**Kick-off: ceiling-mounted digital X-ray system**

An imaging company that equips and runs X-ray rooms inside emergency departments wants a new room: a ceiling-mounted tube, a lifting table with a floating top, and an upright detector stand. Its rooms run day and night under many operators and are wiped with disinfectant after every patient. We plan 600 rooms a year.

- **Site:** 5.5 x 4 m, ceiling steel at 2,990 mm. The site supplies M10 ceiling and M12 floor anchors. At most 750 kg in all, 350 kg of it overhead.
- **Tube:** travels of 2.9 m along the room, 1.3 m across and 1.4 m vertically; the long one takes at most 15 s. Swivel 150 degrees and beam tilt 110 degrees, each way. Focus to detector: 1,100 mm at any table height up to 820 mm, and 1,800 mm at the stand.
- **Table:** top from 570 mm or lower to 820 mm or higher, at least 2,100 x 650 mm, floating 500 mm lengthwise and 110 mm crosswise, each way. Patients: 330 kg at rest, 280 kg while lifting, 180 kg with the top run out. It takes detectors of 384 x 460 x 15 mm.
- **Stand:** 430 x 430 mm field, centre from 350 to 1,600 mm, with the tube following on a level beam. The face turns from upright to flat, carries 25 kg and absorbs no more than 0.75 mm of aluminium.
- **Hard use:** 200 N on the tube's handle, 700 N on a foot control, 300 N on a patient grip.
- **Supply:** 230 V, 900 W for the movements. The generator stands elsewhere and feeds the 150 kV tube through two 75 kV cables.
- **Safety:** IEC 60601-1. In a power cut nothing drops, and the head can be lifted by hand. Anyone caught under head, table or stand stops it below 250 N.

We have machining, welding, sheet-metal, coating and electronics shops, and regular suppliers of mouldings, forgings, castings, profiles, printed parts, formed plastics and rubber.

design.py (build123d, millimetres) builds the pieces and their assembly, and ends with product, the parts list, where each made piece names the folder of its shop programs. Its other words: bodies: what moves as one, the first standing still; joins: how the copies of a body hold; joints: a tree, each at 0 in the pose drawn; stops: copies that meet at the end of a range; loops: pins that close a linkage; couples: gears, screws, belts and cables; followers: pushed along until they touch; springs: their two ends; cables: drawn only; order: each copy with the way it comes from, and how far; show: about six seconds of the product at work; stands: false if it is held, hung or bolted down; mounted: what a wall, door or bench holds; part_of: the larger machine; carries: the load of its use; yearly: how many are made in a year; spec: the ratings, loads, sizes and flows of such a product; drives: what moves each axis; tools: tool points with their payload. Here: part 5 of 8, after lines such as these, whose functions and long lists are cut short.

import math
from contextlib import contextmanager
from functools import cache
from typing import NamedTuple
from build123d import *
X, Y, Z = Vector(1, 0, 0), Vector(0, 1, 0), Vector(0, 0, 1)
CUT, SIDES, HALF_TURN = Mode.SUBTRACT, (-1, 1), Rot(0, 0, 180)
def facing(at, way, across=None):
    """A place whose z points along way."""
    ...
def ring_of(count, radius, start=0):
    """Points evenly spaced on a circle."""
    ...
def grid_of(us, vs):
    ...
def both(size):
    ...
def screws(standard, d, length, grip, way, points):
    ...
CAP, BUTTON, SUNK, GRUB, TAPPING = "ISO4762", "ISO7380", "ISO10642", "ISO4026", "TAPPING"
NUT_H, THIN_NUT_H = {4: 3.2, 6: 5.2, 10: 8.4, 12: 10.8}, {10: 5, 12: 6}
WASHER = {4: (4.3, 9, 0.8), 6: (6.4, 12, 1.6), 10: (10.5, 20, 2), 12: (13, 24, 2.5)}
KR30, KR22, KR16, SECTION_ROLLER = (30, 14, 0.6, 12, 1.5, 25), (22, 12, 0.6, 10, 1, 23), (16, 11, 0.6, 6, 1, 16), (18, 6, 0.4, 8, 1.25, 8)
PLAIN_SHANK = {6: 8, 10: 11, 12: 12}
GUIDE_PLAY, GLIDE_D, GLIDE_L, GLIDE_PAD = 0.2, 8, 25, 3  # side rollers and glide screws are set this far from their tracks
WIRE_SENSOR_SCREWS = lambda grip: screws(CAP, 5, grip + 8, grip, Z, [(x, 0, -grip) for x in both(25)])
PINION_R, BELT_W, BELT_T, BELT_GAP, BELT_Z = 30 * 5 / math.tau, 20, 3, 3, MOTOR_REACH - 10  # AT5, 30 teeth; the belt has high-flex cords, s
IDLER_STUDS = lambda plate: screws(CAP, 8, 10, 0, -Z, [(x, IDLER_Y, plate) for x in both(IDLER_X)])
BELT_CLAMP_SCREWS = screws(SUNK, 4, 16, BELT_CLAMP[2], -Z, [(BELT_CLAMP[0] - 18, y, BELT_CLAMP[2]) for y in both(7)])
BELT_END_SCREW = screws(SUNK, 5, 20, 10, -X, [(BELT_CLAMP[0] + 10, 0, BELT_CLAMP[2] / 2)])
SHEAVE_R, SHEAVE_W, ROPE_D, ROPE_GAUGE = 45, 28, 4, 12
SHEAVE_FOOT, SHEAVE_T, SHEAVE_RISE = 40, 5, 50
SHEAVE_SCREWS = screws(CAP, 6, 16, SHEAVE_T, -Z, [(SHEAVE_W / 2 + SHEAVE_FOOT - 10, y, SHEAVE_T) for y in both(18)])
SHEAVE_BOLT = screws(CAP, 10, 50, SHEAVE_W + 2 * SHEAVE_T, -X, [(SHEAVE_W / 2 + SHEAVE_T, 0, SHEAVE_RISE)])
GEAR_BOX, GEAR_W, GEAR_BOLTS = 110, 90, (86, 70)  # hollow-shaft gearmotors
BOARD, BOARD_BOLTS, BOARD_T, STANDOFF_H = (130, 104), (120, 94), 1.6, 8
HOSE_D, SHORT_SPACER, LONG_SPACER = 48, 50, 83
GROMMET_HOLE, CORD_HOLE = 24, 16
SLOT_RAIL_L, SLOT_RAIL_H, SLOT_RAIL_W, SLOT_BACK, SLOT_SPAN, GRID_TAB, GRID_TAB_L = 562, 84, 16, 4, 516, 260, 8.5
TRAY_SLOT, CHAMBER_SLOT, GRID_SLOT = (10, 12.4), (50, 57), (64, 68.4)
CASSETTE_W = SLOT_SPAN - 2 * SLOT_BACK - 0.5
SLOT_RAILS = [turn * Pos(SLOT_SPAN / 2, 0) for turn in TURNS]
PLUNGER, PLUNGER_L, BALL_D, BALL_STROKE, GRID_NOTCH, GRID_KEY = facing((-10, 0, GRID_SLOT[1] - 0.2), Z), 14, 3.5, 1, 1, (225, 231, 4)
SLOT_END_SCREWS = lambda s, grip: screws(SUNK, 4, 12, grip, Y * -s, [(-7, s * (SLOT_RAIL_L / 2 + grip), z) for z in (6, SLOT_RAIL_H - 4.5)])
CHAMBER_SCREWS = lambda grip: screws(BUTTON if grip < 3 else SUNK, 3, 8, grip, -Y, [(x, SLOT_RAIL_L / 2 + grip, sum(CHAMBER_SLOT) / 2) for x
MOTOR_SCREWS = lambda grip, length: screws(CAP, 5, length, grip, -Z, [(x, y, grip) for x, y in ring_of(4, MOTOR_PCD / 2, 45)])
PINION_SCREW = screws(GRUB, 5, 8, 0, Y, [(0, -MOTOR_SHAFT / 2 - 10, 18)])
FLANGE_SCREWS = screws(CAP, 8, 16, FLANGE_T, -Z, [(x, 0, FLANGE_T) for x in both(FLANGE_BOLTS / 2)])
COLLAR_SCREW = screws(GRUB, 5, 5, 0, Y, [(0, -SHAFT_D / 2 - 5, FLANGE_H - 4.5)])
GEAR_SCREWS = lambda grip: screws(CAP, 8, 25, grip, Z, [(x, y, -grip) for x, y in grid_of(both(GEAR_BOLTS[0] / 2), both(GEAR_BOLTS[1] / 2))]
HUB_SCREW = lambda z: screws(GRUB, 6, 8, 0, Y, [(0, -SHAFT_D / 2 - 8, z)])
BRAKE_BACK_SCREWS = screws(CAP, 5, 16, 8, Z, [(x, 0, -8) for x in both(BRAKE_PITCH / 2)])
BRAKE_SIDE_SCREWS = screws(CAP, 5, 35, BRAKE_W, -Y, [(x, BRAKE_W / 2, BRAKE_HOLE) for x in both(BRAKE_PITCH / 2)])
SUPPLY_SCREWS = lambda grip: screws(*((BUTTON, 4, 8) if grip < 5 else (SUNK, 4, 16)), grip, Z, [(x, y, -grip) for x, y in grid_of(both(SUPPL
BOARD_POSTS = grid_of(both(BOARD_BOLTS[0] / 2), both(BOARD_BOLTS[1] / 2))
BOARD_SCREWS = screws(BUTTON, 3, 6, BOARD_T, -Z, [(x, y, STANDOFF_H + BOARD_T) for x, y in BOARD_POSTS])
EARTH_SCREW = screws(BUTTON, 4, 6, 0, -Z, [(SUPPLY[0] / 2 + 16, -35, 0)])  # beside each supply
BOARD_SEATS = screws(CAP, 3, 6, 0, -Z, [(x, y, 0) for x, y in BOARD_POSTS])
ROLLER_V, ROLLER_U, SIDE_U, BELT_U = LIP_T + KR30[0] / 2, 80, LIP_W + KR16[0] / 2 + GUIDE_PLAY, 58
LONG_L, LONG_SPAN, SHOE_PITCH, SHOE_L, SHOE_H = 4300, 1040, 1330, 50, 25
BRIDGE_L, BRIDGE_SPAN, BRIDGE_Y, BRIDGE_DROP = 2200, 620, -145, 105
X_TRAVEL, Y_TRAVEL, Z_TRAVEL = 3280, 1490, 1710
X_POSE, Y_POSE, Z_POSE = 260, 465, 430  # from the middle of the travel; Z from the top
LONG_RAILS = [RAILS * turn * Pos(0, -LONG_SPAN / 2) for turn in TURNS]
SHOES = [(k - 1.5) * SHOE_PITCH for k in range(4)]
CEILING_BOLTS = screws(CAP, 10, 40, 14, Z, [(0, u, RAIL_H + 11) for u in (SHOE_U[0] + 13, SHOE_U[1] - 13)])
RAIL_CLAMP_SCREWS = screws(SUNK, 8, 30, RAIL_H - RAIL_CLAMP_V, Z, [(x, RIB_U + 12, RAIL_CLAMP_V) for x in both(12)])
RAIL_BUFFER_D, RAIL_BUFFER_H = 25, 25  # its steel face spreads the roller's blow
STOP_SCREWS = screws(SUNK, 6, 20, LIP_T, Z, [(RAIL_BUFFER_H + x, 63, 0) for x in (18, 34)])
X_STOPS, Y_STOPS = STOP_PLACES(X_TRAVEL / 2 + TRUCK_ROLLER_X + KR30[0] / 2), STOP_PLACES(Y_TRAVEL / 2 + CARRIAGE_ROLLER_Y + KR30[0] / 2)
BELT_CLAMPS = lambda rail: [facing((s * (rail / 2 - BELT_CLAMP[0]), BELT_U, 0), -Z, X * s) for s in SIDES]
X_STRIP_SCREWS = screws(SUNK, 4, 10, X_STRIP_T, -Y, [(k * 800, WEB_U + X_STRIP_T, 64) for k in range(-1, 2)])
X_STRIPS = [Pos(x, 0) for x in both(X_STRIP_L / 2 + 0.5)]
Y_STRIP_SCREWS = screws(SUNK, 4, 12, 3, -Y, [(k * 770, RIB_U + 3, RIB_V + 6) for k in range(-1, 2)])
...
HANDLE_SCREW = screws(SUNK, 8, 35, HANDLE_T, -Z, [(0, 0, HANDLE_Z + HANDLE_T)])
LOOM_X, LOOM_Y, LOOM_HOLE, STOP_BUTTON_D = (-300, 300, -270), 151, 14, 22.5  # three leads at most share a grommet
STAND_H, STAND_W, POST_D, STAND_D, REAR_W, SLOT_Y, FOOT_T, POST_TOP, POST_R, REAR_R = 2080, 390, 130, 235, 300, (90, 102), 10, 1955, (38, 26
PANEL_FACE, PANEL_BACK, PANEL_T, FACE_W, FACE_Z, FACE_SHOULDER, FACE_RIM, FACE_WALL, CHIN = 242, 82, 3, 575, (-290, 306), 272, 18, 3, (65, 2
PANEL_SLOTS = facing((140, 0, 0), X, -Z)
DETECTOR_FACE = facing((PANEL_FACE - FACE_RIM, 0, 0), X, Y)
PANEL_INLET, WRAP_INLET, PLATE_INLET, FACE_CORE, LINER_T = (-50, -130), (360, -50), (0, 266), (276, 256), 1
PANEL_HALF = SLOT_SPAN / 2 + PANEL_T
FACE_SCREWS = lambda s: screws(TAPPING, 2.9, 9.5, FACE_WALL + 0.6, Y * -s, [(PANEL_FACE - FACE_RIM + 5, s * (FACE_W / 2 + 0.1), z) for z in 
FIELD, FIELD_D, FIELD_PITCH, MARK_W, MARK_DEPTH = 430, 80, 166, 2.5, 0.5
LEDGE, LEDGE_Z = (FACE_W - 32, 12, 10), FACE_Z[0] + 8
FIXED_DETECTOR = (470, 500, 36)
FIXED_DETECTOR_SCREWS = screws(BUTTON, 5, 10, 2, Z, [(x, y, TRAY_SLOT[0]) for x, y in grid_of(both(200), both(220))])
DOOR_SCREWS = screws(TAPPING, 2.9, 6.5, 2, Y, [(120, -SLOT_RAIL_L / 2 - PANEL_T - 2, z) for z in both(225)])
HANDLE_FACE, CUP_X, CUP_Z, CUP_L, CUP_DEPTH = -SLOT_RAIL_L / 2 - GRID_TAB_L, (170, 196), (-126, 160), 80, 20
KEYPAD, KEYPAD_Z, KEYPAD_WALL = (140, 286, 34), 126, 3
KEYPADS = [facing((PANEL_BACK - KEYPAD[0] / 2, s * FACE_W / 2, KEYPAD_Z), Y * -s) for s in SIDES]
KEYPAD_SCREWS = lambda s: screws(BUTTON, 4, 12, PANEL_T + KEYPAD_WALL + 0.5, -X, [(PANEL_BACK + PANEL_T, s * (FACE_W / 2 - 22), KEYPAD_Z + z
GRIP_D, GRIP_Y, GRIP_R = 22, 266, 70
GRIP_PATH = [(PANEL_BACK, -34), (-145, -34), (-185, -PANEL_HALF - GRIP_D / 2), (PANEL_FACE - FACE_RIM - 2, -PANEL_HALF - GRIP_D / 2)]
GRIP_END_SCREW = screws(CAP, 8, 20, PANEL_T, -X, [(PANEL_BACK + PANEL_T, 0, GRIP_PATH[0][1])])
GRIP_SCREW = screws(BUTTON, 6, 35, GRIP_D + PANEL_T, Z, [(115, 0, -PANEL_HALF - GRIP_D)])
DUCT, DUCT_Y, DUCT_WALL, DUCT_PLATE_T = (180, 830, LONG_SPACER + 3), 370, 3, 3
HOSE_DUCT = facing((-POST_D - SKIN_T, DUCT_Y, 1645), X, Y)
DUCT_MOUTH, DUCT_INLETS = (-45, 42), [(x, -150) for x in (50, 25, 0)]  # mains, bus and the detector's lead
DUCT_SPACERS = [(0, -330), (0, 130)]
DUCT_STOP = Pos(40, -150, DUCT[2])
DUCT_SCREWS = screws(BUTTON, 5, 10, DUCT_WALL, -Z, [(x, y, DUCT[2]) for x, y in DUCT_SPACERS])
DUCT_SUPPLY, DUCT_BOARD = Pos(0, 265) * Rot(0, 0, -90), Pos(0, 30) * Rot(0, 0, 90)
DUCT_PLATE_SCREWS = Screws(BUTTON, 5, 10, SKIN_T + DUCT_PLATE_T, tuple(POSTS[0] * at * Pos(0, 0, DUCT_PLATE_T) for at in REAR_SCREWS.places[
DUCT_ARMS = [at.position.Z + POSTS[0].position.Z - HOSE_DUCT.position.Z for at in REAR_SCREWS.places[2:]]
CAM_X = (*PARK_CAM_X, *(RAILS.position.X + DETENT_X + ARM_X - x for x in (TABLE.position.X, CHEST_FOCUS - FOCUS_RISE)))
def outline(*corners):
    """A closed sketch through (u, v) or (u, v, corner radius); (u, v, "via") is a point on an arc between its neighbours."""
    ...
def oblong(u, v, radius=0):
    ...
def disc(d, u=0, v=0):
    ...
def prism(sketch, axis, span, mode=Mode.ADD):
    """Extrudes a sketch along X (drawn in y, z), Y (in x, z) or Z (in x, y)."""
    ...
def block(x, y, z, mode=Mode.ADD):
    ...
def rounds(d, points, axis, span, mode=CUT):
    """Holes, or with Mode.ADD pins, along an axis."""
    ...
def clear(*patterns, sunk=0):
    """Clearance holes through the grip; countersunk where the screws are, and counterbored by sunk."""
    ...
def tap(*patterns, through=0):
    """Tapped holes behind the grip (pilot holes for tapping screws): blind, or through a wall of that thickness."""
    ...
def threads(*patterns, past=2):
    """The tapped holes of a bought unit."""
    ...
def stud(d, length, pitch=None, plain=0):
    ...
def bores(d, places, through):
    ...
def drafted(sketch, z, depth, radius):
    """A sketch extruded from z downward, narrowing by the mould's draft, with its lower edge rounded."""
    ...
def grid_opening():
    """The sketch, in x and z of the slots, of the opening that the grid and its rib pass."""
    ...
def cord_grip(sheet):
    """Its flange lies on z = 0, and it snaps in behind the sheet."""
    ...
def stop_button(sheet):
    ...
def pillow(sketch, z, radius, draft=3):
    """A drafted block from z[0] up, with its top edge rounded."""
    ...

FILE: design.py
def box_side(s):
    span = (s * SLOT_RAIL_L / 2, s * (SLOT_RAIL_L / 2 + PANEL_T))
    prism(oblong((PANEL_BACK, PANEL_FACE - FACE_WALL - 6), both(PANEL_HALF), 5), Y, span)
    clear(*(SLOT_END_SCREWS(s * turn, PANEL_T).moved(PANEL_SLOTS * at) for turn, at in zip((1, -1), SLOT_RAILS)))
    tap(FACE_SCREWS(s), through=PANEL_T)


def cup_outline(inset, z=0):
    (x0, x1), half = CUP_X, CUP_L / 2 - inset
    return oblong((x0 + inset, x1 - inset), (z - half, z + half), (x1 - x0) / 2 - inset)


@cache
def make_far_box_side():
    with BuildPart() as part:
        box_side(1)
        clear(CHAMBER_SCREWS(PANEL_T).moved(PANEL_SLOTS))
    return part.part


@cache
def make_near_box_side():
    with BuildPart() as part:
        box_side(-1)
        extrude(PANEL_SLOTS * (Plane.XZ * grid_opening()), FACE_W, both=True, mode=CUT)
        for z in CUP_Z:
            prism(cup_outline(-2, z), Y, both(FACE_W), CUT)
        tap(DOOR_SCREWS, through=PANEL_T)
    return part.part


@cache
def make_store_door():
    with BuildPart() as part:
        y = -SLOT_RAIL_L / 2 - PANEL_T
        prism(oblong((PANEL_BACK + 4, 156), both(240), 3), Y, (y - 2, y))  # screwed shut
        clear(DOOR_SCREWS)
    return part.part


@cache
def make_grid_handle():
    with BuildPart() as part:
        span, x = (HANDLE_FACE, HANDLE_FACE + 5), PANEL_SLOTS.position.X
        prism(oblong((160, PANEL_FACE - FACE_RIM - 1), both(PANEL_HALF - 2), 4), Y, span)
        block((x + GRID_SLOT[0] - 0.1, x + GRID_SLOT[1] - 0.3), span, both(GRID_TAB / 2 + 0.1), CUT)
        for z in CUP_Z:
            prism(cup_outline(0, z), Y, span, CUT)
    return part.part


@cache
def make_finger_cup():
    with BuildPart() as part:
        prism(cup_outline(0.1), Y, (HANDLE_FACE, HANDLE_FACE + CUP_DEPTH + 0.5))
        prism(cup_outline(-1.5), Y, (HANDLE_FACE - 1, HANDLE_FACE))
        prism(cup_outline(1.6), Y, (HANDLE_FACE - 1, HANDLE_FACE + CUP_DEPTH - 1), CUT)
    return part.part


@cache
def make_grid_thumb_pad():
    with BuildPart() as part:
        prism(oblong((PANEL_FACE - FACE_RIM - 10, PANEL_FACE - FACE_RIM + 5), both(38), 4), Y, (HANDLE_FACE - 5, HANDLE_FACE))
    return part.part


@cache
def make_detector_plate():
    with BuildPart() as part:
        block(both(CASSETTE_W / 2), both(SLOT_RAIL_L / 2), (TRAY_SLOT[0], TRAY_SLOT[0] + 2))
        prism(oblong(both(160), both(180), 30), Z, (TRAY_SLOT[0], TRAY_SLOT[0] + 2), CUT)
        rounds(GROMMET_HOLE, [PLATE_INLET], Z, (TRAY_SLOT[0], TRAY_SLOT[0] + 2))
        clear(FIXED_DETECTOR_SCREWS)
    return part.part


@cache
def make_fixed_detector():
    with BuildPart() as part:
        z = TRAY_SLOT[0] + 2
        prism(oblong(both(FIXED_DETECTOR[0] / 2), both(FIXED_DETECTOR[1] / 2), 8), Z, (z, z + FIXED_DETECTOR[2]))
        tap(FIXED_DETECTOR_SCREWS)
    return part.part


@cache
def face_body(inset):
    """The stand's face as a solid, looking toward +z, with its rim at z = 0 and its top toward +y."""
    w, (low, high), (half, dip) = FACE_W / 2, FACE_Z, CHIN
    plan = outline((-w, low), (w, low), (w, FACE_SHOULDER), (0.6 * w, high - 0.36 * (high - FACE_SHOULDER), "via"), (half, high - 2), (0, high - dip, "via"), (-half, high - 2),
                   (-0.6 * w, high - 0.36 * (high - FACE_SHOULDER), "via"), (-w, FACE_SHOULDER))
    plan = plan.fillet_2d(14, plan.vertices())
    return pillow(Face(plan.outer_wire().offset_2d(-inset)) if inset else plan, (0, FACE_RIM - inset), 7 - inset)


def field_marks():
    """The lines that the patient is placed by: circles (x, y, diameter) and strokes (from, to)."""
    half = FIELD / 2
    circles = [(0, 0, FIELD_D)] + [(x, y, FIELD_D) for x, y in grid_of(both(FIELD_PITCH / 2), both(FIELD_PITCH / 2))]
    turned = lambda points, k: [tuple(Vector(*point).rotate(Axis.Z, 90 * k))[:2] for point in points]
    quarter = [((-half, half), (half, half)), ((0, half - 40), (0, half + 40))] + [((x, half - 22), (x, half)) for x in both(175)]
    return circles, [turned(stroke, k) for k in range(4) for stroke in quarter]


@cache
def make_detector_face():
    with BuildPart() as part:
        add(face_body(0))
        add(face_body(FACE_WALL), mode=CUT)
        circles, strokes = field_marks()
        with BuildSketch(Plane.XY.offset(FACE_RIM)):
            for x, y, d in circles:
                add(disc(d + MARK_W, x, y) - disc(d - MARK_W, x, y))
            for a, b in strokes:
                SlotCenterPoint((Vector(*a) + Vector(*b)) / 2, b, MARK_W)
            with Locations((0, LEDGE_Z + LEDGE[1] / 2)):
                SlotCenterToCenter(LEDGE[0] - 1, LEDGE[1])  # the ledge's seat
        extrude(amount=-MARK_DEPTH, mode=CUT)
        clear(*(FACE_SCREWS(s).seen_from(DETECTOR_FACE) for s in SIDES))
    return part.part


def face_layer(span):
    with BuildPart() as part:
        prism(oblong(*map(both, FACE_CORE), 10), Z, span)
    return part.part


@cache
def make_face_core():
    return face_layer((LINER_T, FACE_RIM - FACE_WALL))


@cache
def make_face_liner():
    return face_layer((0, LINER_T))


@cache
def make_face_ledge():
    with BuildPart() as part:
        prism(oblong((0, LEDGE[2]), (0.2, LEDGE[1] - 0.2), 2), Y, both(LEDGE[0] / 2))
    return part.part


@cache
def keypad_body(inset):
    """Its face lies at z = 0, and it opens toward +z."""
    return drafted(oblong(both(KEYPAD[0] / 2 - inset), both(KEYPAD[1] / 2 - inset), 10 - inset), KEYPAD[2], KEYPAD[2] - inset, KEYPAD_WALL + 1.5 - inset)


@cache
def make_keypad_shell():
    with BuildPart() as part:
        add(keypad_body(0))
        add(keypad_body(KEYPAD_WALL), mode=CUT)
        clear(KEYPAD_SCREWS(-1).seen_from(KEYPADS[0]))
        rounds(12, [(0, 22)], X, (0, KEYPAD[0]))
        rounds(12, [(0, 0)], Z, (0, KEYPAD_WALL))
    return part.part


@cache
def make_keypad_back():
    with BuildPart() as part:
        prism(oblong(both(KEYPAD[0] / 2), both(KEYPAD[1] / 2), 10), Z, (KEYPAD[2], KEYPAD[2] + 2))
    return part.part


@cache
def make_keypad():
    with BuildPart() as part:
        prism(oblong(both(KEYPAD[0] / 2 - 10), both(KEYPAD[1] / 2 - 10), 6), Z, (0, 1))
        keys = [(x, 75 + y) for x, y in ring_of(4, 22)] + [(x, 15 + y) for x, y in ring_of(4, 22)] + grid_of((-24, 0, 24), (-40, -62, -84)) + [(0, 118), (0, -115)]
        rounds(16, keys, Z, (1, 1.8), Mode.ADD)
    return part.part


@cache
def make_patient_grip():
    with BuildPart() as part:
        with BuildLine(Plane.XZ):
            FilletPolyline(*GRIP_PATH, radius=GRIP_R)
        with BuildSketch(Plane.YZ.offset(GRIP_PATH[0][0])):
            with Locations((0, GRIP_PATH[0][1])):
                Circle(GRIP_D / 2)
        sweep()
        tap(GRIP_END_SCREW)
        clear(GRIP_SCREW)
    return part.part


@cache
def make_duct_plate():
    with BuildPart() as part:
        w, h = DUCT[0] / 2, DUCT[1] / 2
        prism(outline((-w, -h, 25), (w, -h, 25), (w, h, w), (-w, h, w)), Z, (-DUCT_PLATE_T, 0))
        for z in DUCT_ARMS:
            prism(oblong((REAR_W / 2 + 5 - DUCT_Y, 0), (z - 25, z + 25), 5), Z, (-DUCT_PLATE_T, 0))
        clear(DUCT_PLATE_SCREWS.seen_from(HOSE_DUCT), SUPPLY_SCREWS(DUCT_PLATE_T).moved(DUCT_SUPPLY))
        tap(BOARD_SEATS.moved(DUCT_BOARD), EARTH_SCREW.moved(DUCT_SUPPLY), screws(CAP, 5, 10, 0, -Z, [(x, y, 0) for x, y in DUCT_SPACERS]), through=DUCT_PLATE_T)
        rounds(CORD_HOLE, DUCT_INLETS, Z, (-DUCT_PLATE_T, 0))
    return part.part


@cache
def make_long_cord_grip():
    return cord_grip(DUCT_PLATE_T)


@cache
def duct_body(inset):
    w, h = DUCT[0] / 2 - inset, DUCT[1] / 2 - inset
    return pillow(outline((-w, -h, 25 - inset), (w, -h, 25 - inset), (w, h, w), (-w, h, w)), (0.5, DUCT[2] - inset), 12 - inset)


@cache
def make_hose_duct():
    with BuildPart() as part:
        add(duct_body(0))
        add(duct_body(DUCT_WALL), mode=CUT)
        clear(DUCT_SCREWS)
        bores(STOP_BUTTON_D, [DUCT_STOP], DUCT_WALL)
        rounds(HOSE_D + 2, [DUCT_MOUTH], Y, (-DUCT[1], 20 - DUCT[1] / 2))
    return part.part


@cache
def make_stand_stop_button():
    return stop_button(DUCT_WALL)


# ---- Pieces, their places, and the order in which they go together ----
# Screws, studs and plain nuts that join metal to metal are set with medium thread lock; those that touch plastic are not.
S235, S355, DC01, C45 = "mild steel S235", "structural steel S355", "steel DC01", "steel C45"
FERRITIC, STEEL = "stainless steel 430", "stainless steel"
AL6063, AL6061, AL5052, ACETAL = "aluminium 6063-T6", "aluminium 6061-T6", "aluminium 5052-H32", "acetal (POM)"
WHITE, GREY, DARK, BLACK, BEIGE = "#f1f0ee paint", "#c9c9cb paint", "#4c4c50 paint", "black paint", "#e2c595 paint"
SILVER, ZINC, WHITE_PLASTIC, BLACK_PLASTIC = "aluminium", "zinc steel", "#f1f0ee plastic", "black plastic"
SCREW_NAMES = {CAP: "Cap screw", BUTTON: "Button screw", SUNK: "Countersunk screw", GRUB: "Set screw", TAPPING: "Tapping screw"}
PIECES, AT, BODIES, JOINS, STEPS = {}, {}, {"room": []}, [], [[]]
JOINTS, STOPS, LOOPS, COUPLES, FOLLOWERS, SPRINGS, DRIVES, TOOLS, CARRIES, MOUNTED, CABLES = ([] for _ in range(11))


def made(material, finish, *names):
    for name in names:
        PIECES[name] = {"folder": name.lower().replace(" ", "_"), "material": material, "finish": finish}


def bought(what, finish, grams, **words):
    """grams: the weight of each of its parts, by piece."""
    for name, weight in grams.items():
        PIECES[name] = {"bought": what, "finish": finish, "grams": weight, **words}


def copies(name, body, places):
    """Gives copies of a piece to a body, and returns their names."""
    known = AT.setdefault(name, [])
    places = [places] if isinstance(places, Location) else list(places)
    names = [f"{name}-{len(known) + k + 1}" for k in range(len(places))]
    known += places
    BODIES.setdefault(body, []).extend(names)
    return names


def put(names, way, travel=100, **words):
    STEPS[-1].append({"put": list(names), **({"path": [list(move) for move in way]} if isinstance(way, list) else {"from": list(way), "travel": travel}), **words})
    return names


def fit(name, body, places, way=None, travel=100):
    """Puts copies in, from way, or else each down its own z."""
    places = [places] if isinstance(places, Location) else list(places)
    names = copies(name, body, places)
    if way is not None:
        return put(names, way, travel)
    ways = [tuple(round(v, 6) + 0 for v in at.z_axis.direction) for at in places]
    for each in dict.fromkeys(ways):
        put([n for n, w in zip(names, ways) if w == each], each, travel)
    return names


def fasten(pattern, body, *frames, hosted=False, way=None):
    size = f"{pattern.d:g}x{pattern.length:g}" if pattern.standard == TAPPING else f"M{pattern.d:g}x{pattern.length:g}"
    name = f"{'Anchor bolt' if hosted else SCREW_NAMES[pattern.standard]} {size}"
    PIECES[name] = {"bought": f"{pattern.standard} {size}", **({"hosted": True} if hosted else {})}
    return fit(name, body, pattern.moved(*frames).places, way, pattern.length + 10)


def nuts(pattern, body, frame, nut):
    fit(f"{nut} M{pattern.d}", body, [frame * at * Pos(0, 0, -pattern.grip) * Rot(180, 0, 0) for at in pattern.places], travel=pattern.length - pattern.grip + 5)


def bolt(pattern, body, frame, nut="Nut"):
    """Screws that pass right through, and their nuts."""
    fasten(pattern, body, frame)
    nuts(pattern, body, frame, nut)


@contextmanager
def group(name, way, travel=100):
    """What is fitted inside is built aside, and then put in as one."""
    STEPS.append([])
    yield
    steps = STEPS.pop()
    STEPS[-1].append({"group": name, "steps": steps})
    put([f"@{name}"], way, travel)


def join(how, names, others):
    """Joins each copy to its own one of the others, or all to one."""
    JOINS.extend([name, others[k * len(others) // len(names)], how] for k, name in enumerate(names))


def spot(frame, x=0, y=0, z=0):
    return list((frame * Pos(x, y, z)).position)


def joint(name, kind, on, moves, frame, axis, limits=None, **words):
    JOINTS.append({"name": name, "type": kind, "on": on, "moves": moves, "at": spot(frame), "axis": list(axis), **({"range": list(limits)} if limits else {}), **words})


def ends(name, limits, low, high):
    STOPS.extend({"joint": name, "at": at, "between": list(pair)} for at, pair in zip(limits, (low, high)))


def stud_rollers(name, body, places, plate):
    """Rollers in the reamed holes of a plate, with washers to make up their plain shanks, and nuts."""
    (*_, d, _, _), nut = STUD_ROLLERS[name]
    rollers, washer = fit(name, body, places, travel=40), WASHER[d][2]
    count = max(0, math.ceil((PLAIN_SHANK[d] + 0.5 - plate) / washer))
    for k, piece in enumerate([f"Washer M{d}"] * count + [nut]):
        fit(piece, body, [at * Pos(0, 0, -plate - k * washer) * Rot(180, 0, 0) for at in places], travel=25)
    return rollers


def travel_drive(name, body, frame, plate, axis, speed=300):
    """A gearmotor behind a plate. Two idlers wrap a fixed belt half round its pinion, so that 15 teeth carry."""
    way = frame.z_axis.direction
    motor = put(copies("Travel gearmotor", body, frame) + copies("Travel gearmotor shaft", f"{name} pinion", frame), -way, 50)
    fasten(MOTOR_SCREWS(plate, 16 if plate < 9 else 20), body, frame)
    fit("Pinion", f"{name} pinion", frame, way, 35)
    fasten(PINION_SCREW, f"{name} pinion", frame)
    fit("Drive idler", body, IDLER_STUDS(plate).moved(frame).places, travel=20)
    joint(f"{name} pinion", "hinge", body, f"{name} pinion", frame, way)
    COUPLES.append({"follows": f"{name} pinion", "drive": name, "ratio": -frame.x_axis.direction.dot(axis) * math.degrees(1 / PINION_R), "cable": True})  # the cable is the toothed belt
    DRIVES.append({"joint": name, "by": motor, "rated": 380, "peak": 800, "speed": speed, "brake": True})  # the brake is on the rail, not in the motor


def power_supply(body, frame, grip):
    fit("Power supply", body, frame, travel=150)
    fasten(SUPPLY_SCREWS(grip), body, frame)
    if grip < 3:
        bolt(EARTH_SCREW._replace(grip=grip), body, frame)
    else:
        fasten(EARTH_SCREW, body, frame)


def node_board(body, frame):
    fit("Board post", body, [frame * Pos(x, y) for x, y in BOARD_POSTS], travel=20)
    fit("Node board", body, frame * Pos(0, 0, STANDOFF_H), travel=20)
    fasten(BOARD_SCREWS, body, frame)


def wire_sensor(body, frame, grip):
    fit("Wire sensor", body, frame, travel=30)
    fasten(WIRE_SENSOR_SCREWS(grip), body, frame)


def grid_catch(name, body, slots, grid):
    """Two ball plungers hold a grid at home, and let it go at about 25 N."""
    catches, up = [(f"{name} catch {k}", slots * at * PLUNGER) for k, at in enumerate(SLOT_RAILS, 1)], slots.z_axis.direction
    balls = [put(copies("Ball plunger", body, at) + copies("Plunger ball", catch, at), up, 30)[1] for catch, at in catches]
    joint(name, "slide", body, name, slots, -Y, (0, 450), comes_out=True, holds_by=balls[:1] + grid)
    for (catch, at), ball in zip(catches, balls):
        joint(catch, "slide", body, catch, at, up, (0, BALL_STROKE))
        FOLLOWERS.append({"joint": catch, "between": [ball, *grid], "toward": -1})


def sheave(name, body, frame, drive, sign, axle=None):
    """A sheave between two brackets that stand on frame; its axis lies along x, and is a bolt unless an axle is named."""
    fit("Sheave bracket", body, [frame, frame * HALF_TURN], Z)
    fasten(SHEAVE_SCREWS, body, frame, frame * HALF_TURN)
    hub = frame * facing((0, 0, SHEAVE_RISE), X)
    put(copies("Sheave", name, hub) + copies("Sheave hub", body, hub), Z)
    if axle:
        fit(axle, body, frame * SHEAVE_BOLT.places[0], travel=SHEAVE_BOLT.length + 10)
        nuts(SHEAVE_BOLT, body, frame, "Lock nut")
    else:
        bolt(SHEAVE_BOLT, body, frame, "Lock nut")
    joint(name, "hinge", body, name, hub, hub.z_axis.direction)
    COUPLES.append({"follows": name, "drive": drive, "ratio": sign * math.degrees(1 / SHEAVE_R), "cable": True})


def flange_bearing(body, turning, frame):
    put(copies("Flange bearing", body, frame) + copies("Flange bearing ring", turning, frame), frame.z_axis.direction, 80)
    fasten(FLANGE_SCREWS, body, frame)
    fasten(COLLAR_SCREW, turning, frame)


def cable(d, finish, *runs):
    """runs: (body, frame, point, point, ...), one after the other."""
    stops = [(body, Vector(spot(frame, *point))) for body, frame, *points in runs for point in points]
    legs = [(b[1] - a[1]) * (b[1] - a[1]).length for a, b in zip(stops, stops[1:])]  # the longer leg sets the way
    ways = [(legs[max(k - 1, 0)] + legs[min(k, len(legs) - 1)]).normalized() for k in range(len(stops))]
    CABLES.append({"d": d, "finish": finish, "through": [[body, list(at), list(way)] for (body, at), way in zip(stops, ways)]})


STUD_ROLLERS = {"Track roller": (KR30, "Thin nut M12"), "Small roller": (KR22, "Thin nut M10"), "Side roller": (KR16, "Nut M6")}
made(S235, ZINC, "Sheave bracket")
made("FR4", "green plastic", "Node board")
PIECES.update({f"{name} M{d}": {"bought": f"{standard} M{d}"} for name, standard in (("Nut", "ISO4032"), ("Lock nut", "ISO7040"), ("Washer", "ISO7089")) for d in NUT_H})
PIECES.update({f"Thin nut M{d}": {"bought": f"ISO4035 M{d}x{pitch:g}"} for *_, d, pitch, _ in (KR22, KR30)})
for (name, ((size, _, _, d, pitch, length), _)), grams in zip(STUD_ROLLERS.items(), (88, 45, 19)):
    bought(f"sealed stud track roller KR{size}", "steel", {name: grams}, threads=stud(d, length, pitch, PLAIN_SHANK[d]))
bought("rubber buffer 20 x 10 with M6 stud", "black rubber", {"Buffer": 9}, material="rubber", threads=stud(6, 8))
bought(f"buffer of cellular polyurethane {RAIL_BUFFER_D} x {RAIL_BUFFER_H} with M6 stud and steel face, stroke 16, 20 J", "black rubber", {"Rail buffer": 20}, material="rubber", threads=stud(6, 8))
bought(f"set screw M{GLIDE_D} x {GLIDE_L} with acetal pad and locking patch", ZINC, {"Glide screw": 7}, threads=stud(GLIDE_D, GLIDE_L, plain=GLIDE_PAD))
bought("draw-wire position sensor 2000 mm, potentiometer 5 k", BLACK_PLASTIC, {"Wire sensor": 250}, threads=threads(WIRE_SENSOR_SCREWS(8)))
bought("permanent-magnet rail brake 24 V 8 W, 300 N, released by current", ZINC, {"Magnet brake": 350}, threads=threads(BRAKE_BACK_SCREWS))
bought("brushless planetary gear motor 24 V 150 W 25:1 with CAN drive, clutch and encoder", BLACK, {"Travel gearmotor": 2300, "Travel gearmotor shaft": 85})
PIECES["Travel gearmotor"]["threads"] = threads(MOTOR_SCREWS(10, 20))
bought("flanged belt pulley AT5 x 20, 30 teeth, bore 14 with keyway", SILVER, {"Pinion": 110}, threads=threads(PINION_SCREW._replace(length=7.7), past=0))
bought("smooth belt idler 40 x 27 on two ball bearings, with M8 stud", ZINC, {"Drive idler": 150}, threads=stud(8, 10))
bought("end clamp for an AT5 x 20 belt, with tensioning jaw", SILVER, {"Belt clamp": 25}, threads=threads(BELT_END_SCREW))
bought("rope sheave 90 mm for two 4 mm ropes, on ball bearings", ZINC, {"Sheave": 600, "Sheave hub": 90})
bought("flange ball bearing UFL005", ZINC, {"Flange bearing": 150, "Flange bearing ring": 70})
PIECES["Flange bearing ring"]["threads"] = threads(COLLAR_SCREW, past=0)
bought("power supply 230 V to 24 V 500 W, medical, with fuse and mains switch", SILVER, {"Power supply": 1100}, threads=threads(SUPPLY_SCREWS(1.5)._replace(length=8)))
bought("hexagon spacer M3 x 8, male and female", "brass", {"Board post": 1.5}, threads=stud(3, 6) + [{"male": False, "d": 3, "pitch": 0.5, "from": [0, 0, STANDOFF_H], "to": [0, 0, 2]}])
for name, length in (("Short spacer", SHORT_SPACER), ("Long spacer", LONG_SPACER), ("Insert pillar", PILLAR_L)):
    bought(f"hexagon spacer M5 x {length}, male and female", ZINC, {name: 0.6 * length}, threads=stud(5, 10) + [{"male": False, "d": 5, "pitch": 0.8, "from": [0, 0, length], "to": [0, 0, length - 14]}])
made(AL6063, SILVER, "Slot rail")
bought("ionisation chamber for exposure control: three fields in the table, five in the stand", "#b8b8b8 plastic", {"Exposure chamber": 900}, threads=threads(CHAMBER_SCREWS(2)))
bought("anti-scatter grid in a keyed frame, 40 lines/cm: ratio 12 in the table, 8 in the stand", "#8a8a8e paint", {"Grid": 1800})
bought(f"spring ball plunger M6 x {PLUNGER_L}, 11 to 18 N, with locking patch", "steel", {"Ball plunger": 2, "Plunger ball": 0.2})
PIECES["Ball plunger"]["threads"] = [{"male": True, "d": 6, "pitch": 1, "from": [0, 0, PLUNGER_L], "to": [0, 0, 0]}]
for name, sheet in (("Grommet", "3"), ("Thin grommet", "1.5 to 2")):
    bought(f"rubber grommet for a {GROMMET_HOLE} mm hole in {sheet} mm sheet", "black rubber", {name: 3}, material="rubber")
bought("snap-in hose gland for 48 mm conduit", WHITE_PLASTIC, {"Hose gland": 25}, material="PA6")


# ---- Ceiling suspension ----
made(AL6061, SILVER, "Ceiling shoe")
made(AL6063, SILVER, "Front rail", "Rear rail", "Rail clamp", "Left bridge rail", "Right bridge rail")
made(AL6063, WHITE, "Fixed section", "Second section", "Third section", "Inner section")
made(AL6061, SILVER, "End stop", "Left side plate", "Right side plate", "Carriage deck", "Carriage floor", "Rope drum", "Head back plate", "Head front plate", "Clamp ring", "Ring cap")
made(AL6061, WHITE, "Joint flange", "Joint housing", "Tube housing", "Socket horn", "Port boss", "Stator boss", "Tube cap", "Handle post")
made(AL6061, GREY, "Handle")
made(AL5052, WHITE, "End tie", "Drive box", "Drive box lid", "Terminal box", "Terminal box lid", "Head hood", "Arm cover")
made("aluminium A356", WHITE, "Swivel arm")
made(S235, WHITE, "Truck", "Rear truck", "Motor bracket", "Hose arm")
made(FERRITIC, STEEL, "Long brake strip")
made(S235, ZINC, "Detent cam", "Pulley bracket", "Hose bracket", "Balancer bracket", "Balancer plate", "Rope tab")
made(S235, BLACK, "Bridge brake strip")
made(C45, "steel", "Drum shaft", "Joint shaft", "Rope pin")
made("stainless steel 420", STEEL, "Guide bar")
made(ACETAL, WHITE_PLASTIC, "Large wiper", "Middle wiper", "Small wiper", "Hose swivel", "Motor cap")
made("phenolic laminate", "brown plastic", "Insert disc", "Anode disc")
made("ABS V0", WHITE_PLASTIC, "Carriage cover")
made("PC-ABS V0", WHITE_PLASTIC, "Console shell")
made("acrylic", BLACK_PLASTIC, "Console face")
made("FR4", "green plastic", "Key board")
bought("toothed idler pulley T2.5 on an M6 stud", ZINC, {"Belt idler": 40}, threads=stud(6, 4))
bought("ten-turn potentiometer 10 k with geared T2.5 pulley, on an M6 stud", BLACK_PLASTIC, {"Belt potentiometer": 90}, threads=stud(6, 4))
bought("clip for the two ends of a T2.5 belt", SILVER, {"Belt clip": 12}, threads=threads(BRAKE_BACK_SCREWS, past=0))
bought("inductive switch M8 x 1, 24 V, three-wire, NPN open collector, range 6 mm, with its nut", "steel", {"Detent switch": 15}, threads=stud(8, DETENT_SWITCH_L, 1))
bought("key steel DIN 6880 8 x 7, 420 long, with round ends", "steel", {"Drum key": 184})
bought(f"cable gland M{LEAD_GLAND_D} x {LEAD_GLAND_PITCH} for leads of 3 to 6.5 mm", BLACK_PLASTIC, {"Lead gland": 3}, material="PA6", threads=stud(LEAD_GLAND_D, LEAD_GLAND_L, LEAD_GLAND_PITCH))
bought("spring motor, seven spiral springs, set to 50 N m over 3.5 turns, with breakage catch", ZINC, {"Spring motor": 14000, "Spring motor arbor": 1200})
# Without current the gear is uncoupled and the spring motor carries the head; the brake holds it against 200 N, and a hand can lift it off through that
bought("brushless bevel gear motor 24 V 200 W 150:1, 72 N m, with CAN drive and absolute encoder, a tooth clutch that opens without current, and a permanent-magnet brake on the hub that slips at 16 N m",
       BLACK, {"Lift gearmotor": 5200, "Lift gearmotor hub": 700})
bought("load pin 10 x 50, M10, 5 kN, with amplifier, 24 V, analogue output", STEEL, {"Sheave load pin": 70}, threads=stud(SHEAVE_BOLT.d, SHEAVE_BOLT.length, plain=SHEAVE_BOLT.grip - 2))
for case, hub, width in (("Spring motor", "Spring motor arbor", SPRING_W), ("Lift gearmotor", "Lift gearmotor hub", GEAR_W)):
    PIECES[case]["threads"], PIECES[hub]["threads"] = threads(GEAR_SCREWS(10)), threads(HUB_SCREW(width + 7), past=0)
bought("hose clamp for 48 mm conduit with M6 foot", WHITE_PLASTIC, {"Hose clamp": 70}, material="PA6", threads=threads(CLAMP_SCREW(2)))  # its thread is a brass insert
bought("slide guide for 48 mm conduit with M6 foot", WHITE_PLASTIC, {"Hose guide": 70}, material="acetal (POM)", threads=threads(CLAMP_SCREW(2)))
bought("spring balancer 2 to 4 kg, 2 m of rope with a hose saddle", WHITE_PLASTIC, {"Hose balancer": 600})
bought(f"thin needle roller 18 x 6 on an eccentric sleeve of {ROLLER_THROW} throw, clamped by its M8 stud, static rating 3.2 kN", "steel", {"Section roller": 15}, threads=stud(SECTION_ROLLER[3], SECTION_ROLLER[5]))
bought("ceramic rope eyelet 6 x 2.4", "white plastic", {"Rope eyelet": 0.5})

bought("ball-bearing rope pulley 20 x 4.5 on an M4 stud", "steel", {"Rope pulley": 8}, threads=stud(4, SECTION_WALL))
bought(f"hardened dowel pin ISO 8734 {STOP_PIN_D} m6 x {STOP_PIN_L}", "steel", {"Stop pin": 6.6})
PIECES["Pin clip"] = {"bought": f"DIN6799 {CLIP_GROOVE}"}
bought(f"solid round thimble for {ROPE_D} mm rope, bore {ROPE_PIN_D}", ZINC, {"Rope thimble": 18})
# Each joint's two bearings stand back to back and are preloaded by the shaft nut, which spreads their load centres to about 60 mm
bought("sealed angular-contact ball bearing 7007-B-2RS, 40 degrees", "steel", {"Joint bearing inner": 55, "Joint bearing outer": 100})
bought("lock nut KM7, M35 x 1.5, self-locking", "steel", {"Shaft nut": 55}, threads=[{"male": False, "d": 35, "pitch": 1.5, "from": [0, 0, 8], "to": [0, 0, 0]}])
PIECES["Joint shaft"]["threads"] = [{"male": True, "d": 35, "pitch": 1.5, "from": [0, 0, -JOINT_FLANGE_T - 1], "to": [0, 0, JOINT_BEARINGS_Z[0] + JOINT_BEARING[2]]}]
# Its brake slips at 45 N m, so a shove at the handle turns the joint and spares the gear; the encoder keeps the angle
bought("brushless low-backlash planetary gear motor 24 V 60 W 200:1, 28 N m, with CAN drive, 45 N m permanent-magnet brake and absolute encoder", BLACK, {"Joint gearmotor": 1400, "Joint gearmotor shaft": 70})
PIECES["Joint gearmotor"]["threads"] = threads(JOINT_MOTOR_SCREWS)
for name, form, grams in (("Lead lining", "rolled", 4150), ("Lead disc", "round, with a baffle", 415)):  # the shop works no lead, so these come cut to shape
    bought(f"lead sheet 2 mm, {form}", "dark grey paint", {name: grams})
bought("oil expansion bellows 120 x 36, 190 ml, on a vented M6 stud with bonded seal", "black rubber", {"Oil bellows": 120}, threads=stud(6, CAP_FLOOR))  # the two take up 115 K
bought("taper plug DIN 906 M10 x 1, with sealant", ZINC, {"Fill plug": 4}, threads=stud(10, 8, 1))
for name, (bore, cord) in (("Cap seal", CAP_SEAL), ("Socket seal", SOCKET_SEAL), ("Window seal", WINDOW_SEAL), ("Stator seal", STATOR_SEAL)):
    PIECES[name] = {"bought": f"ORING {bore}x{cord:g}", "material": "rubber NBR"}
bought("rotating-anode X-ray tube insert 150 kV, 13 degree anode, focal spots 0.6 and 1.2 mm, with its 5 l of insulating oil", "clear", {"Tube insert": 7000},
       material="glass", threads=threads(ANODE_SCREW))  # the oil fills the housing, and the stem is steel
bought("anode stator, three-phase, 9000 rpm, with thermal switch", "copper", {"Anode stator": 3200}, threads=threads(STATOR_SCREWS))
bought(f"oil-proof rubber grommet for a {NECK_BUSH} mm hole in {INSERT_DISC_T} mm plate, bore {NECK_BUSH_BORE}", "black rubber", {"Neck bush": 14}, material="rubber NBR")
bought(f"cast collar of hard lead, {HORN[1]} x {SOCKET_D}", "dark grey paint", {"Lead collar": 140})
bought("flanged high-voltage socket, three-pin, 75 kV, with its screened right-angle plug and ring nut", WHITE_PLASTIC, {"Cable socket": 260, "Cable plug": 280})
bought("surface thermostat 80 C, normally closed, in a saddle cap", WHITE_PLASTIC, {"Thermostat": 40})
bought(f"oil-tight socket M{STATOR_BOSS[1]} x {STATOR_PITCH}, five-pin, with its angled plug, for the stator and the thermal switch", BLACK_PLASTIC, {"Stator socket": 35},
       threads=[{"male": True, "d": STATOR_BOSS[1], "pitch": STATOR_PITCH, "from": [0, 0, STATOR_BOSS[2]], "to": [0, 0, TUBE_D / 2 - TUBE_STOCK]}])
bought("flanged X-ray port window with 2.5 mm aluminium filter", SILVER, {"Beam window": 100})
bought("automatic collimator 24 V with lead blades, mirror, lamp and dose meter, on a swivel flange with friction brake and centre detent", WHITE, {"Collimator": 8300, "Collimator flange": 1200})
PIECES["Collimator flange"]["threads"] = threads(*map(COLLIMATOR_SCREWS, SIDES))
bought("tact switch 6 x 6 with 10 mm cap", "#6a6a6e plastic", {"Key switch": 1})
bought("three-axis force sensor 500 N, 25 x 25, M8, 24 V with CAN", STEEL, {"Handle sensor": 70}, threads=stud(SENSOR_STUD.d, SENSOR_STUD.length) + threads(HANDLE_SCREW.seen_from(HANDLE_SENSOR)))
bought("colour display module 16.5 cm, 3.3 V, serial", "#dfe3e6 plastic", {"Display": 180})
bought("push button M12 x 1, normally open, with a two-core lead", "#8f8f96 plastic", {"Release key": 5}, threads=stud(12, 18, 1))


def end_stops(body, rails, places):
    """Returns the buffers."""
    buffers = []
    for rail in rails:
        for at in (rail * place for place in places):
            with group(f"stop {len(AT.get('End stop', [])) + 1}", at.x_axis.direction, 130):
                fit("End stop", body, at, Z)
                buffers += fit("Rail buffer", body, at * facing((RAIL_BUFFER_H, 63, ROLLER_V), -X))
            fasten(STOP_SCREWS, body, at)
    return buffers


def belt_clamps(body, rail, length):
    clamps = [rail * at for at in BELT_CLAMPS(length)]
    fit("Belt clamp", body, clamps)
    fasten(BELT_CLAMP_SCREWS, body, *clamps)
    return clamps


def rotary_joint(name, fixed, moving, frame, limits):
    """Flange, gearmotor, housing, two bearings and shaft, from the fixed link outward. Returns the housing's stop pin."""
    out = -frame.z_axis.direction
    with group(f"{name} drive", out, JOINT_MOTOR_L + 20):
        fit("Joint flange", fixed, frame, out)
        motor = put(copies("Joint gearmotor", fixed, frame) + copies("Joint gearmotor shaft", moving, frame), -out, 60)
        fasten(JOINT_MOTOR_SCREWS, fixed, frame)
    fasten(JOINT_MOUNT_SCREWS, fixed, frame)
    upper, lower = (copies("Joint bearing outer", fixed, frame * Pos(0, 0, z)) + copies("Joint bearing inner", moving, frame * Pos(0, 0, z)) for z in JOINT_BEARINGS_Z)
    with group(f"{name} bearings", out, 50):
        housing = fit("Joint housing", fixed, frame, out)
        pin = fit("Stop pin", fixed, frame * FIXED_STOP, travel=STOP_PIN_L)
        join("press", pin, housing)
        # The housing is warmed to 70 C, so both outer rings slide in and no force passes the balls; the nut sets the preload when it is cold
        with group(f"{name} shaft", out, 70):
            shaft = fit("Joint shaft", moving, frame, out)
            put(lower, -out, 60)  # pressed by a sleeve on its inner ring, with the shaft's flange on the anvil
        put(upper, -out, 40)  # pressed by a flat sleeve on both rings, with the flange on the anvil again; the nut draws it the last 0.2 home
        for outer, inner in (upper, lower):
            join("press", [outer], housing)
            join("press", [inner], shaft)
        fit("Shaft nut", moving, frame * Pos(0, 0, JOINT_BEARINGS_Z[0] + JOINT_BEARING[2]), -out, 30)
    fasten(JOINT_HOUSING_SCREWS, fixed, frame)
    joint(name, "hinge", fixed, moving, frame, -out, limits)
    DRIVES.append({"joint": name, "by": motor, "rated": 28, "peak": 60, "speed": 20, "brake": True})
    return pin


# Long rails
shoes = [rail * Pos(x, 0) for rail in LONG_RAILS for x in SHOES]
MOUNTED += fit("Ceiling shoe", "room", shoes, -Z)
MOUNTED += fasten(CEILING_BOLTS, "room", *shoes, hosted=True)
for name, at in zip(("Front rail", "Rear rail"), LONG_RAILS):
    fit(name, "room", at, [at.y_axis.direction * 6, -Z * 200])
for rail in LONG_RAILS:
    fit("Rail clamp", "room", [rail * Pos(x, 0) for x in SHOES], [-Z * 2, rail.y_axis.direction * 60])
fasten(RAIL_CLAMP_SCREWS, "room", *shoes)
fit("Long brake strip", "room", [LONG_RAILS[0] * at for at in X_STRIPS], Y)
fasten(X_STRIP_SCREWS.moved(*X_STRIPS), "room", LONG_RAILS[0])
cams = [LONG_RAILS[1] * Pos(x, 0) for x in CAM_X]
fit("Detent cam", "room", cams, -Y)
fasten(CAM_SCREWS, "room", *cams)

# Bridge
X_RANGE, Y_RANGE, Z_RANGE = (-X_TRAVEL / 2 - X_POSE, X_TRAVEL / 2 - X_POSE), (-Y_TRAVEL / 2 - Y_POSE, Y_TRAVEL / 2 - Y_POSE), (Z_POSE - Z_TRAVEL, Z_POSE)
bridge_rails, trucks = [BRIDGE * at for at in BRIDGE_RAILS], [BRIDGE * at for at in TRUCKS]
with group("bridge", X, 2500):
    fit("Left bridge rail", "bridge", bridge_rails[0], Z)
    for name, at in zip(("Truck", "Rear truck"), trucks):
        fit(name, "bridge", at, Z)
    fit("Right bridge rail", "bridge", bridge_rails[1], -Z)
    fasten(TRUCK_SCREWS, "bridge", *trucks)  # with a gauge bar between the bridge's rails
    x_rollers = stud_rollers("Track roller", "bridge", [truck * at for truck in trucks for at in TRUCK_ROLLERS], TRUCK_T)
    stud_rollers("Side roller", "bridge", [trucks[0] * at for at in TRUCK_GUIDES], TRUCK_T)
    for name, at in (("Magnet brake", trucks[0] * X_BRAKE), ("Belt clip", trucks[1] * BELT_CLIP)):
        fit(name, "bridge", at)
        fasten(BRAKE_BACK_SCREWS, "bridge", at)
    fit("Detent switch", "bridge", trucks[1] * DETENT_SWITCH, travel=40)
    fit("Bridge brake strip", "bridge", bridge_rails[0], X)
    fasten(Y_STRIP_SCREWS, "bridge", bridge_rails[0])
    fit("Motor bracket", "bridge", BRIDGE * Pos(X_MOTOR.position), -Z)
    fasten(MOTOR_BRACKET_SCREWS, "bridge", BRIDGE)
    travel_drive("longitudinal", "bridge", BRIDGE * X_MOTOR, MOTOR_BRACKET_T, X)
    with group("drive box", [-Y * 100, X * 200]):
        fit("Drive box", "bridge", BRIDGE * DRIVE_BOX, Z)
        fit("Thin grommet", "bridge", [BRIDGE * DRIVE_BOX * at for at in DRIVE_BOX_INLETS], travel=20)
    fasten(DRIVE_BOX_SCREWS, "bridge", BRIDGE * DRIVE_BOX)
    node_board("bridge", BRIDGE * DRIVE_BOX * BRIDGE_BOARD)
    fit("Drive box lid", "bridge", BRIDGE * DRIVE_BOX, -Z)
    fasten(LID_SCREWS(DRIVE_BOX_L), "bridge", BRIDGE * DRIVE_BOX)
    with group("terminal box", -X):
        terminal_box = fit("Terminal box", "bridge", BRIDGE * TERMINAL_BOX, Z)
        power_supply("bridge", BRIDGE * TERMINAL_BOX * BRIDGE_SUPPLY, BOX_T)
        fit("Thin grommet", "bridge", BRIDGE * TERMINAL_BOX * TERMINAL_BOX_INLET, travel=20)
        join("snap", fit("Hose gland", "bridge", [BRIDGE * TERMINAL_BOX * at for at in BOX_GLANDS]), terminal_box)
    fasten(TERMINAL_BOX_SCREWS, "bridge", BRIDGE * TERMINAL_BOX)
    fit("Terminal box lid", "bridge", BRIDGE * TERMINAL_BOX, -Z)
    fasten(LID_SCREWS(TERMINAL_BOX_L), "bridge", BRIDGE * TERMINAL_BOX)
x_buffers = end_stops("room", LONG_RAILS, X_STOPS)
x_clamps = belt_clamps("room", LONG_RAILS[1], LONG_L)
for x, pulley in zip(both(PULLEY_X), ("Belt idler", "Belt potentiometer")):
    fit("Pulley bracket", "room", LONG_RAILS[1] * Pos(x, 0), -Y)
    fasten(PULLEY_SCREWS, "room", LONG_RAILS[1] * Pos(x, 0))
    fit(pulley, "room", LONG_RAILS[1] * Pos(x, PULLEY_U, PULLEY_V + 4), [Z * 6, -Y * 60])
# Other distances from the stand are locked by the same brake, from the belt potentiometer
joint("longitudinal", "slide", "room", "bridge", BRIDGE, X, X_RANGE)
ends("longitudinal", X_RANGE, (x_rollers[0], x_buffers[1]), (x_rollers[1], x_buffers[0]))

# Carriage and telescope
SECTION_BODIES = ("carriage", "second section", "third section", "column")
with group("carriage", -Y, 2100):
    fit("Carriage deck", "carriage", CARRIAGE, Z)
    fit("Lead gland", "carriage", CARRIAGE * LEAD_GLAND, travel=20)
    wire_sensor("carriage", CARRIAGE * Y_SENSOR, FRAME_T)
    sections, section_rollers, wipers = [], [], []
    for k, (name, body, at) in enumerate(zip(("Fixed section", "Second section", "Third section", "Inner section"), SECTION_BODIES, SECTIONS)):
        with group(name.lower(), -Z, SECTION_L + 20):
            sections += fit(name, body, at, Z)
            if k < 3:
                for seat in (at * Rot(0, 0, a) * Pos(RADIUS[k] - SEAT_WALL, 0) for a in (60, 180, 300)):  # each is carried in clear of its seat, and pressed outward on to the glue
                    join("glue", fit("Guide bar", body, seat, [seat.x_axis.direction * -15, Z * (SECTION_L + 20)]), sections[-1:])
            else:
                for s, pin in zip(SIDES, (at * place for place in ROPE_PINS)):
                    fit("Rope thimble", body, pin * Pos(0, 0, s * ROPE_GAUGE / 2), Z * -s, SECTION_L)
                    fit("Rope pin", body, pin)
                    for clip in (pin * Rot(turn, 0, 0) * Pos(0, 0, RADIUS[k]) for turn in (0, 180)):
                        fit("Pin clip", body, clip, -clip.x_axis.direction, 20)
            if k in (1, 2):
                fit("Rope pulley", body, at * SYNC_PULLEY(k), [(at * SYNC_PULLEY(k)).z_axis.direction * 8, -Z * 60])
            if k == 1:
                fit("Washer M4", body, at * ROPE_TAB_SCREW.places[0] * Pos(0, 0, -ROPE_TAB_SCREW.grip))
                fit("Rope tab", body, at)
                fasten(ROPE_TAB_SCREW, body, at)
            if k > 1:
                join("glue", fit("Rope eyelet", body, at * EYELET(k), travel=20), sections[-1:])
            if k:
                section_rollers.append(fit("Section roller", body, [at * place for place in SECTION_ROLLERS(k)], travel=20))
        if k:
            foot = SECTIONS[k - 1] * Pos(0, 0, -LENGTH[k - 1])
            wipers += fit(("Large wiper", "Middle wiper", "Small wiper")[k - 1], SECTION_BODIES[k - 1], foot, -Z, 200)
            fasten(WIPER_SCREWS(k - 1), SECTION_BODIES[k - 1], foot)
        else:
            fasten(COLUMN_SCREWS, "carriage", at)
            fit("Carriage floor", "carriage", CARRIAGE, -Z, 500)
    with group("drum", Y, 250):
        drum_shaft = fit("Drum shaft", "drum", CARRIAGE * DRUM, X)
        fit("Drum key", "drum", CARRIAGE * DRUM, Z)
        fit("Rope drum", "drum", CARRIAGE * DRUM, X, 320)
        put(copies("Spring motor", "carriage", CARRIAGE * SPRING_MOTOR) + copies("Spring motor arbor", "drum", CARRIAGE * SPRING_MOTOR), -X, 230)
        lift_motor = put(copies("Lift gearmotor", "carriage", CARRIAGE * LIFT_MOTOR) + copies("Lift gearmotor hub", "drum", CARRIAGE * LIFT_MOTOR), X, 160)
        for pattern, at in ((DRUM_SCREW, DRUM), (HUB_SCREW(SPRING_W + 7), SPRING_MOTOR), (HUB_SCREW(GEAR_W + 7), LIFT_MOTOR)):
            fasten(pattern, "drum", CARRIAGE * at)
    y_rollers = []
    for s, name, unit, bearing in zip(SIDES, ("Left side plate", "Right side plate"), (SPRING_MOTOR, LIFT_MOTOR), DRUM_BEARINGS):
        fit(name, "carriage", CARRIAGE, X * s)
        fasten(FRAME_SCREWS(s), "carriage", CARRIAGE)
        fasten(GEAR_SCREWS(FRAME_T), "carriage", CARRIAGE * unit)
        flange_bearing("carriage", "drum", CARRIAGE * bearing)
        y_rollers += stud_rollers("Track roller", "carriage", [CARRIAGE * at for at in CARRIAGE_ROLLERS(s)], FRAME_T)
        fit("Side roller", "carriage", [CARRIAGE * at for at in CARRIAGE_GUIDES(s)], travel=40)
    fit("Magnet brake", "carriage", CARRIAGE * Y_BRAKE, Z)
    fasten(BRAKE_SIDE_SCREWS, "carriage", CARRIAGE * Y_BRAKE)
    travel_drive("transverse", "carriage", CARRIAGE * Y_MOTOR, FRAME_T, Y)
    sheave("rope sheave", "carriage", CARRIAGE * ROPE_SHEAVE, "vertical", -1, "Sheave load pin")
    node_board("carriage", CARRIAGE * CARRIAGE_BOARD)
    for at in (CARRIAGE * place for place in HOSE_BRACKETS):
        fit("Hose bracket", "carriage", at)
        fasten(HOSE_BRACKET_SCREWS, "carriage", at)
        fit("Hose clamp", "carriage", at * REAR_CLAMP)
        fasten(CLAMP_SCREW(HOSE_BRACKET_T), "carriage", at * REAR_CLAMP)
    fit("Balancer bracket", "carriage", CARRIAGE * Pos(BALANCER_X, 0))
    fasten(HOSE_BRACKET_SCREWS, "carriage", CARRIAGE * Pos(BALANCER_X, 0))
y_buffers = end_stops("bridge", bridge_rails, Y_STOPS)
y_clamps = belt_clamps("bridge", bridge_rails[1], BRIDGE_L)
for at, way in zip(TIES, (-Y, Y)):
    fit("End tie", "bridge", BRIDGE * at, way)
    fasten(TIE_SCREWS, "bridge", BRIDGE * at)
fit("Carriage cover", "carriage", CARRIAGE, -Z, 1400)
fasten(COVER_SCREWS, "carriage", CARRIAGE)
fit("Hose swivel", "carriage", CARRIAGE * HOSE_SWIVEL, X)
with group("hose arm", X):
    fit("Hose arm", "carriage", CARRIAGE * Pos(FRAME_X + SWIVEL_L, SWIVEL_Y, SWIVEL_Z), X)
    fit("Hose guide", "carriage", CARRIAGE * CARRIAGE_CLAMP)
    fasten(CLAMP_SCREW(HOSE_ARM_T), "carriage", CARRIAGE * CARRIAGE_CLAMP)
fasten(SWIVEL_BOLT, "carriage", CARRIAGE)

fit("Hose balancer", "carriage", CARRIAGE * HEAD_BALANCER, -Z)
fasten(BALANCER_SCREWS(10), "carriage", CARRIAGE * HEAD_BALANCER)
MOUNTED += fit("Balancer plate", "room", PLATE_MOUNT, -Z)
MOUNTED += fasten(BALANCER_ANCHORS, "room", PLATE_MOUNT, hosted=True)
fit("Hose balancer", "room", CEILING_BALANCER, -Z)
fasten(BALANCER_SCREWS(10), "room", CEILING_BALANCER)
joint("transverse", "slide", "bridge", "carriage", CARRIAGE, Y, Y_RANGE)
ends("transverse", Y_RANGE, (y_rollers[0], y_buffers[0]), (y_rollers[1], y_buffers[1]))
joint("vertical", "slide", "carriage", "column", SECTIONS[3], Z, Z_RANGE, after={"transverse": -700})  # over the table the controller stops it sooner
STOPS.append({"joint": "vertical", "at": Z_RANGE[0], "between": [section_rollers[2][2], wipers[2]]})
for k in (1, 2):  # thin ropes keep the sections in step
    joint(SECTION_BODIES[k], "slide", SECTION_BODIES[k - 1], SECTION_BODIES[k], SECTIONS[k], Z, [limit / 3 for limit in Z_RANGE])
    COUPLES.append({"follows": SECTION_BODIES[k], "drive": "vertical", "ratio": 1 / 3, "cable": True})
joint("drum", "hinge", "carriage", "drum", CARRIAGE * DRUM, X)
COUPLES.append({"follows": "drum", "drive": "vertical", "ratio": math.degrees(1 / DRUM_R), "cable": True})  # the ropes wind on it
# The sheave's load pin weighs the ropes' pull: when anything under the head takes 100 N of it, the lift stops and backs off
DRIVES.append({"joint": "vertical", "by": lift_motor, "rated": 900, "peak": 2000, "speed": 150, "brake": True})  # the spring motor bears the weight, and is not counted here

# Arm and head
# While a release key is held, the lift, the swivel or the angulation follows the force that the handle's two sensors feel, so the head floats by hand
# The swivel locks every 45 degrees, the angulation at 0 and 90: there the drive sets its brake, with no detent
stop_pins = rotary_joint("swivel", "column", "arm", SWIVEL_JOINT, SWIVEL_RANGE)
with group("arm", -Z, 30):
    arm = fit("Swivel arm", "arm", ARM)
    stop_pins += fit("Stop pin", "arm", ARM * ARM_STOP, travel=STOP_PIN_L)
    join("press", stop_pins[1:], arm)
ends("swivel", SWIVEL_RANGE, stop_pins, stop_pins)
fasten(ARM_FOOT_SCREWS, "arm", ARM)
for s in SIDES:
    fit("Arm cover", "arm", ARM * Pos(ARM_X, s * ARM_W / 2) * Rot(0, 0, 90 - 90 * s), Y * s)
    fasten(ARM_COVER_SCREWS(s), "arm", ARM)
rotary_joint("angulation", "arm", "head", ARM * ANGLE_JOINT, ANGLE_RANGE)
fit("Motor cap", "arm", ARM * MOTOR_CAP)
fasten(MOTOR_CAP_SCREWS, "arm", ARM * MOTOR_CAP)
with group("back plate", -Y):
    back_plate = fit("Head back plate", "head", HEAD, -Y)
    join("press", fit("Stop pin", "head", [HEAD * at for at in HEAD_STOPS], travel=STOP_PIN_L), back_plate)
fasten(HEAD_PLATE_SCREWS, "head", HEAD)
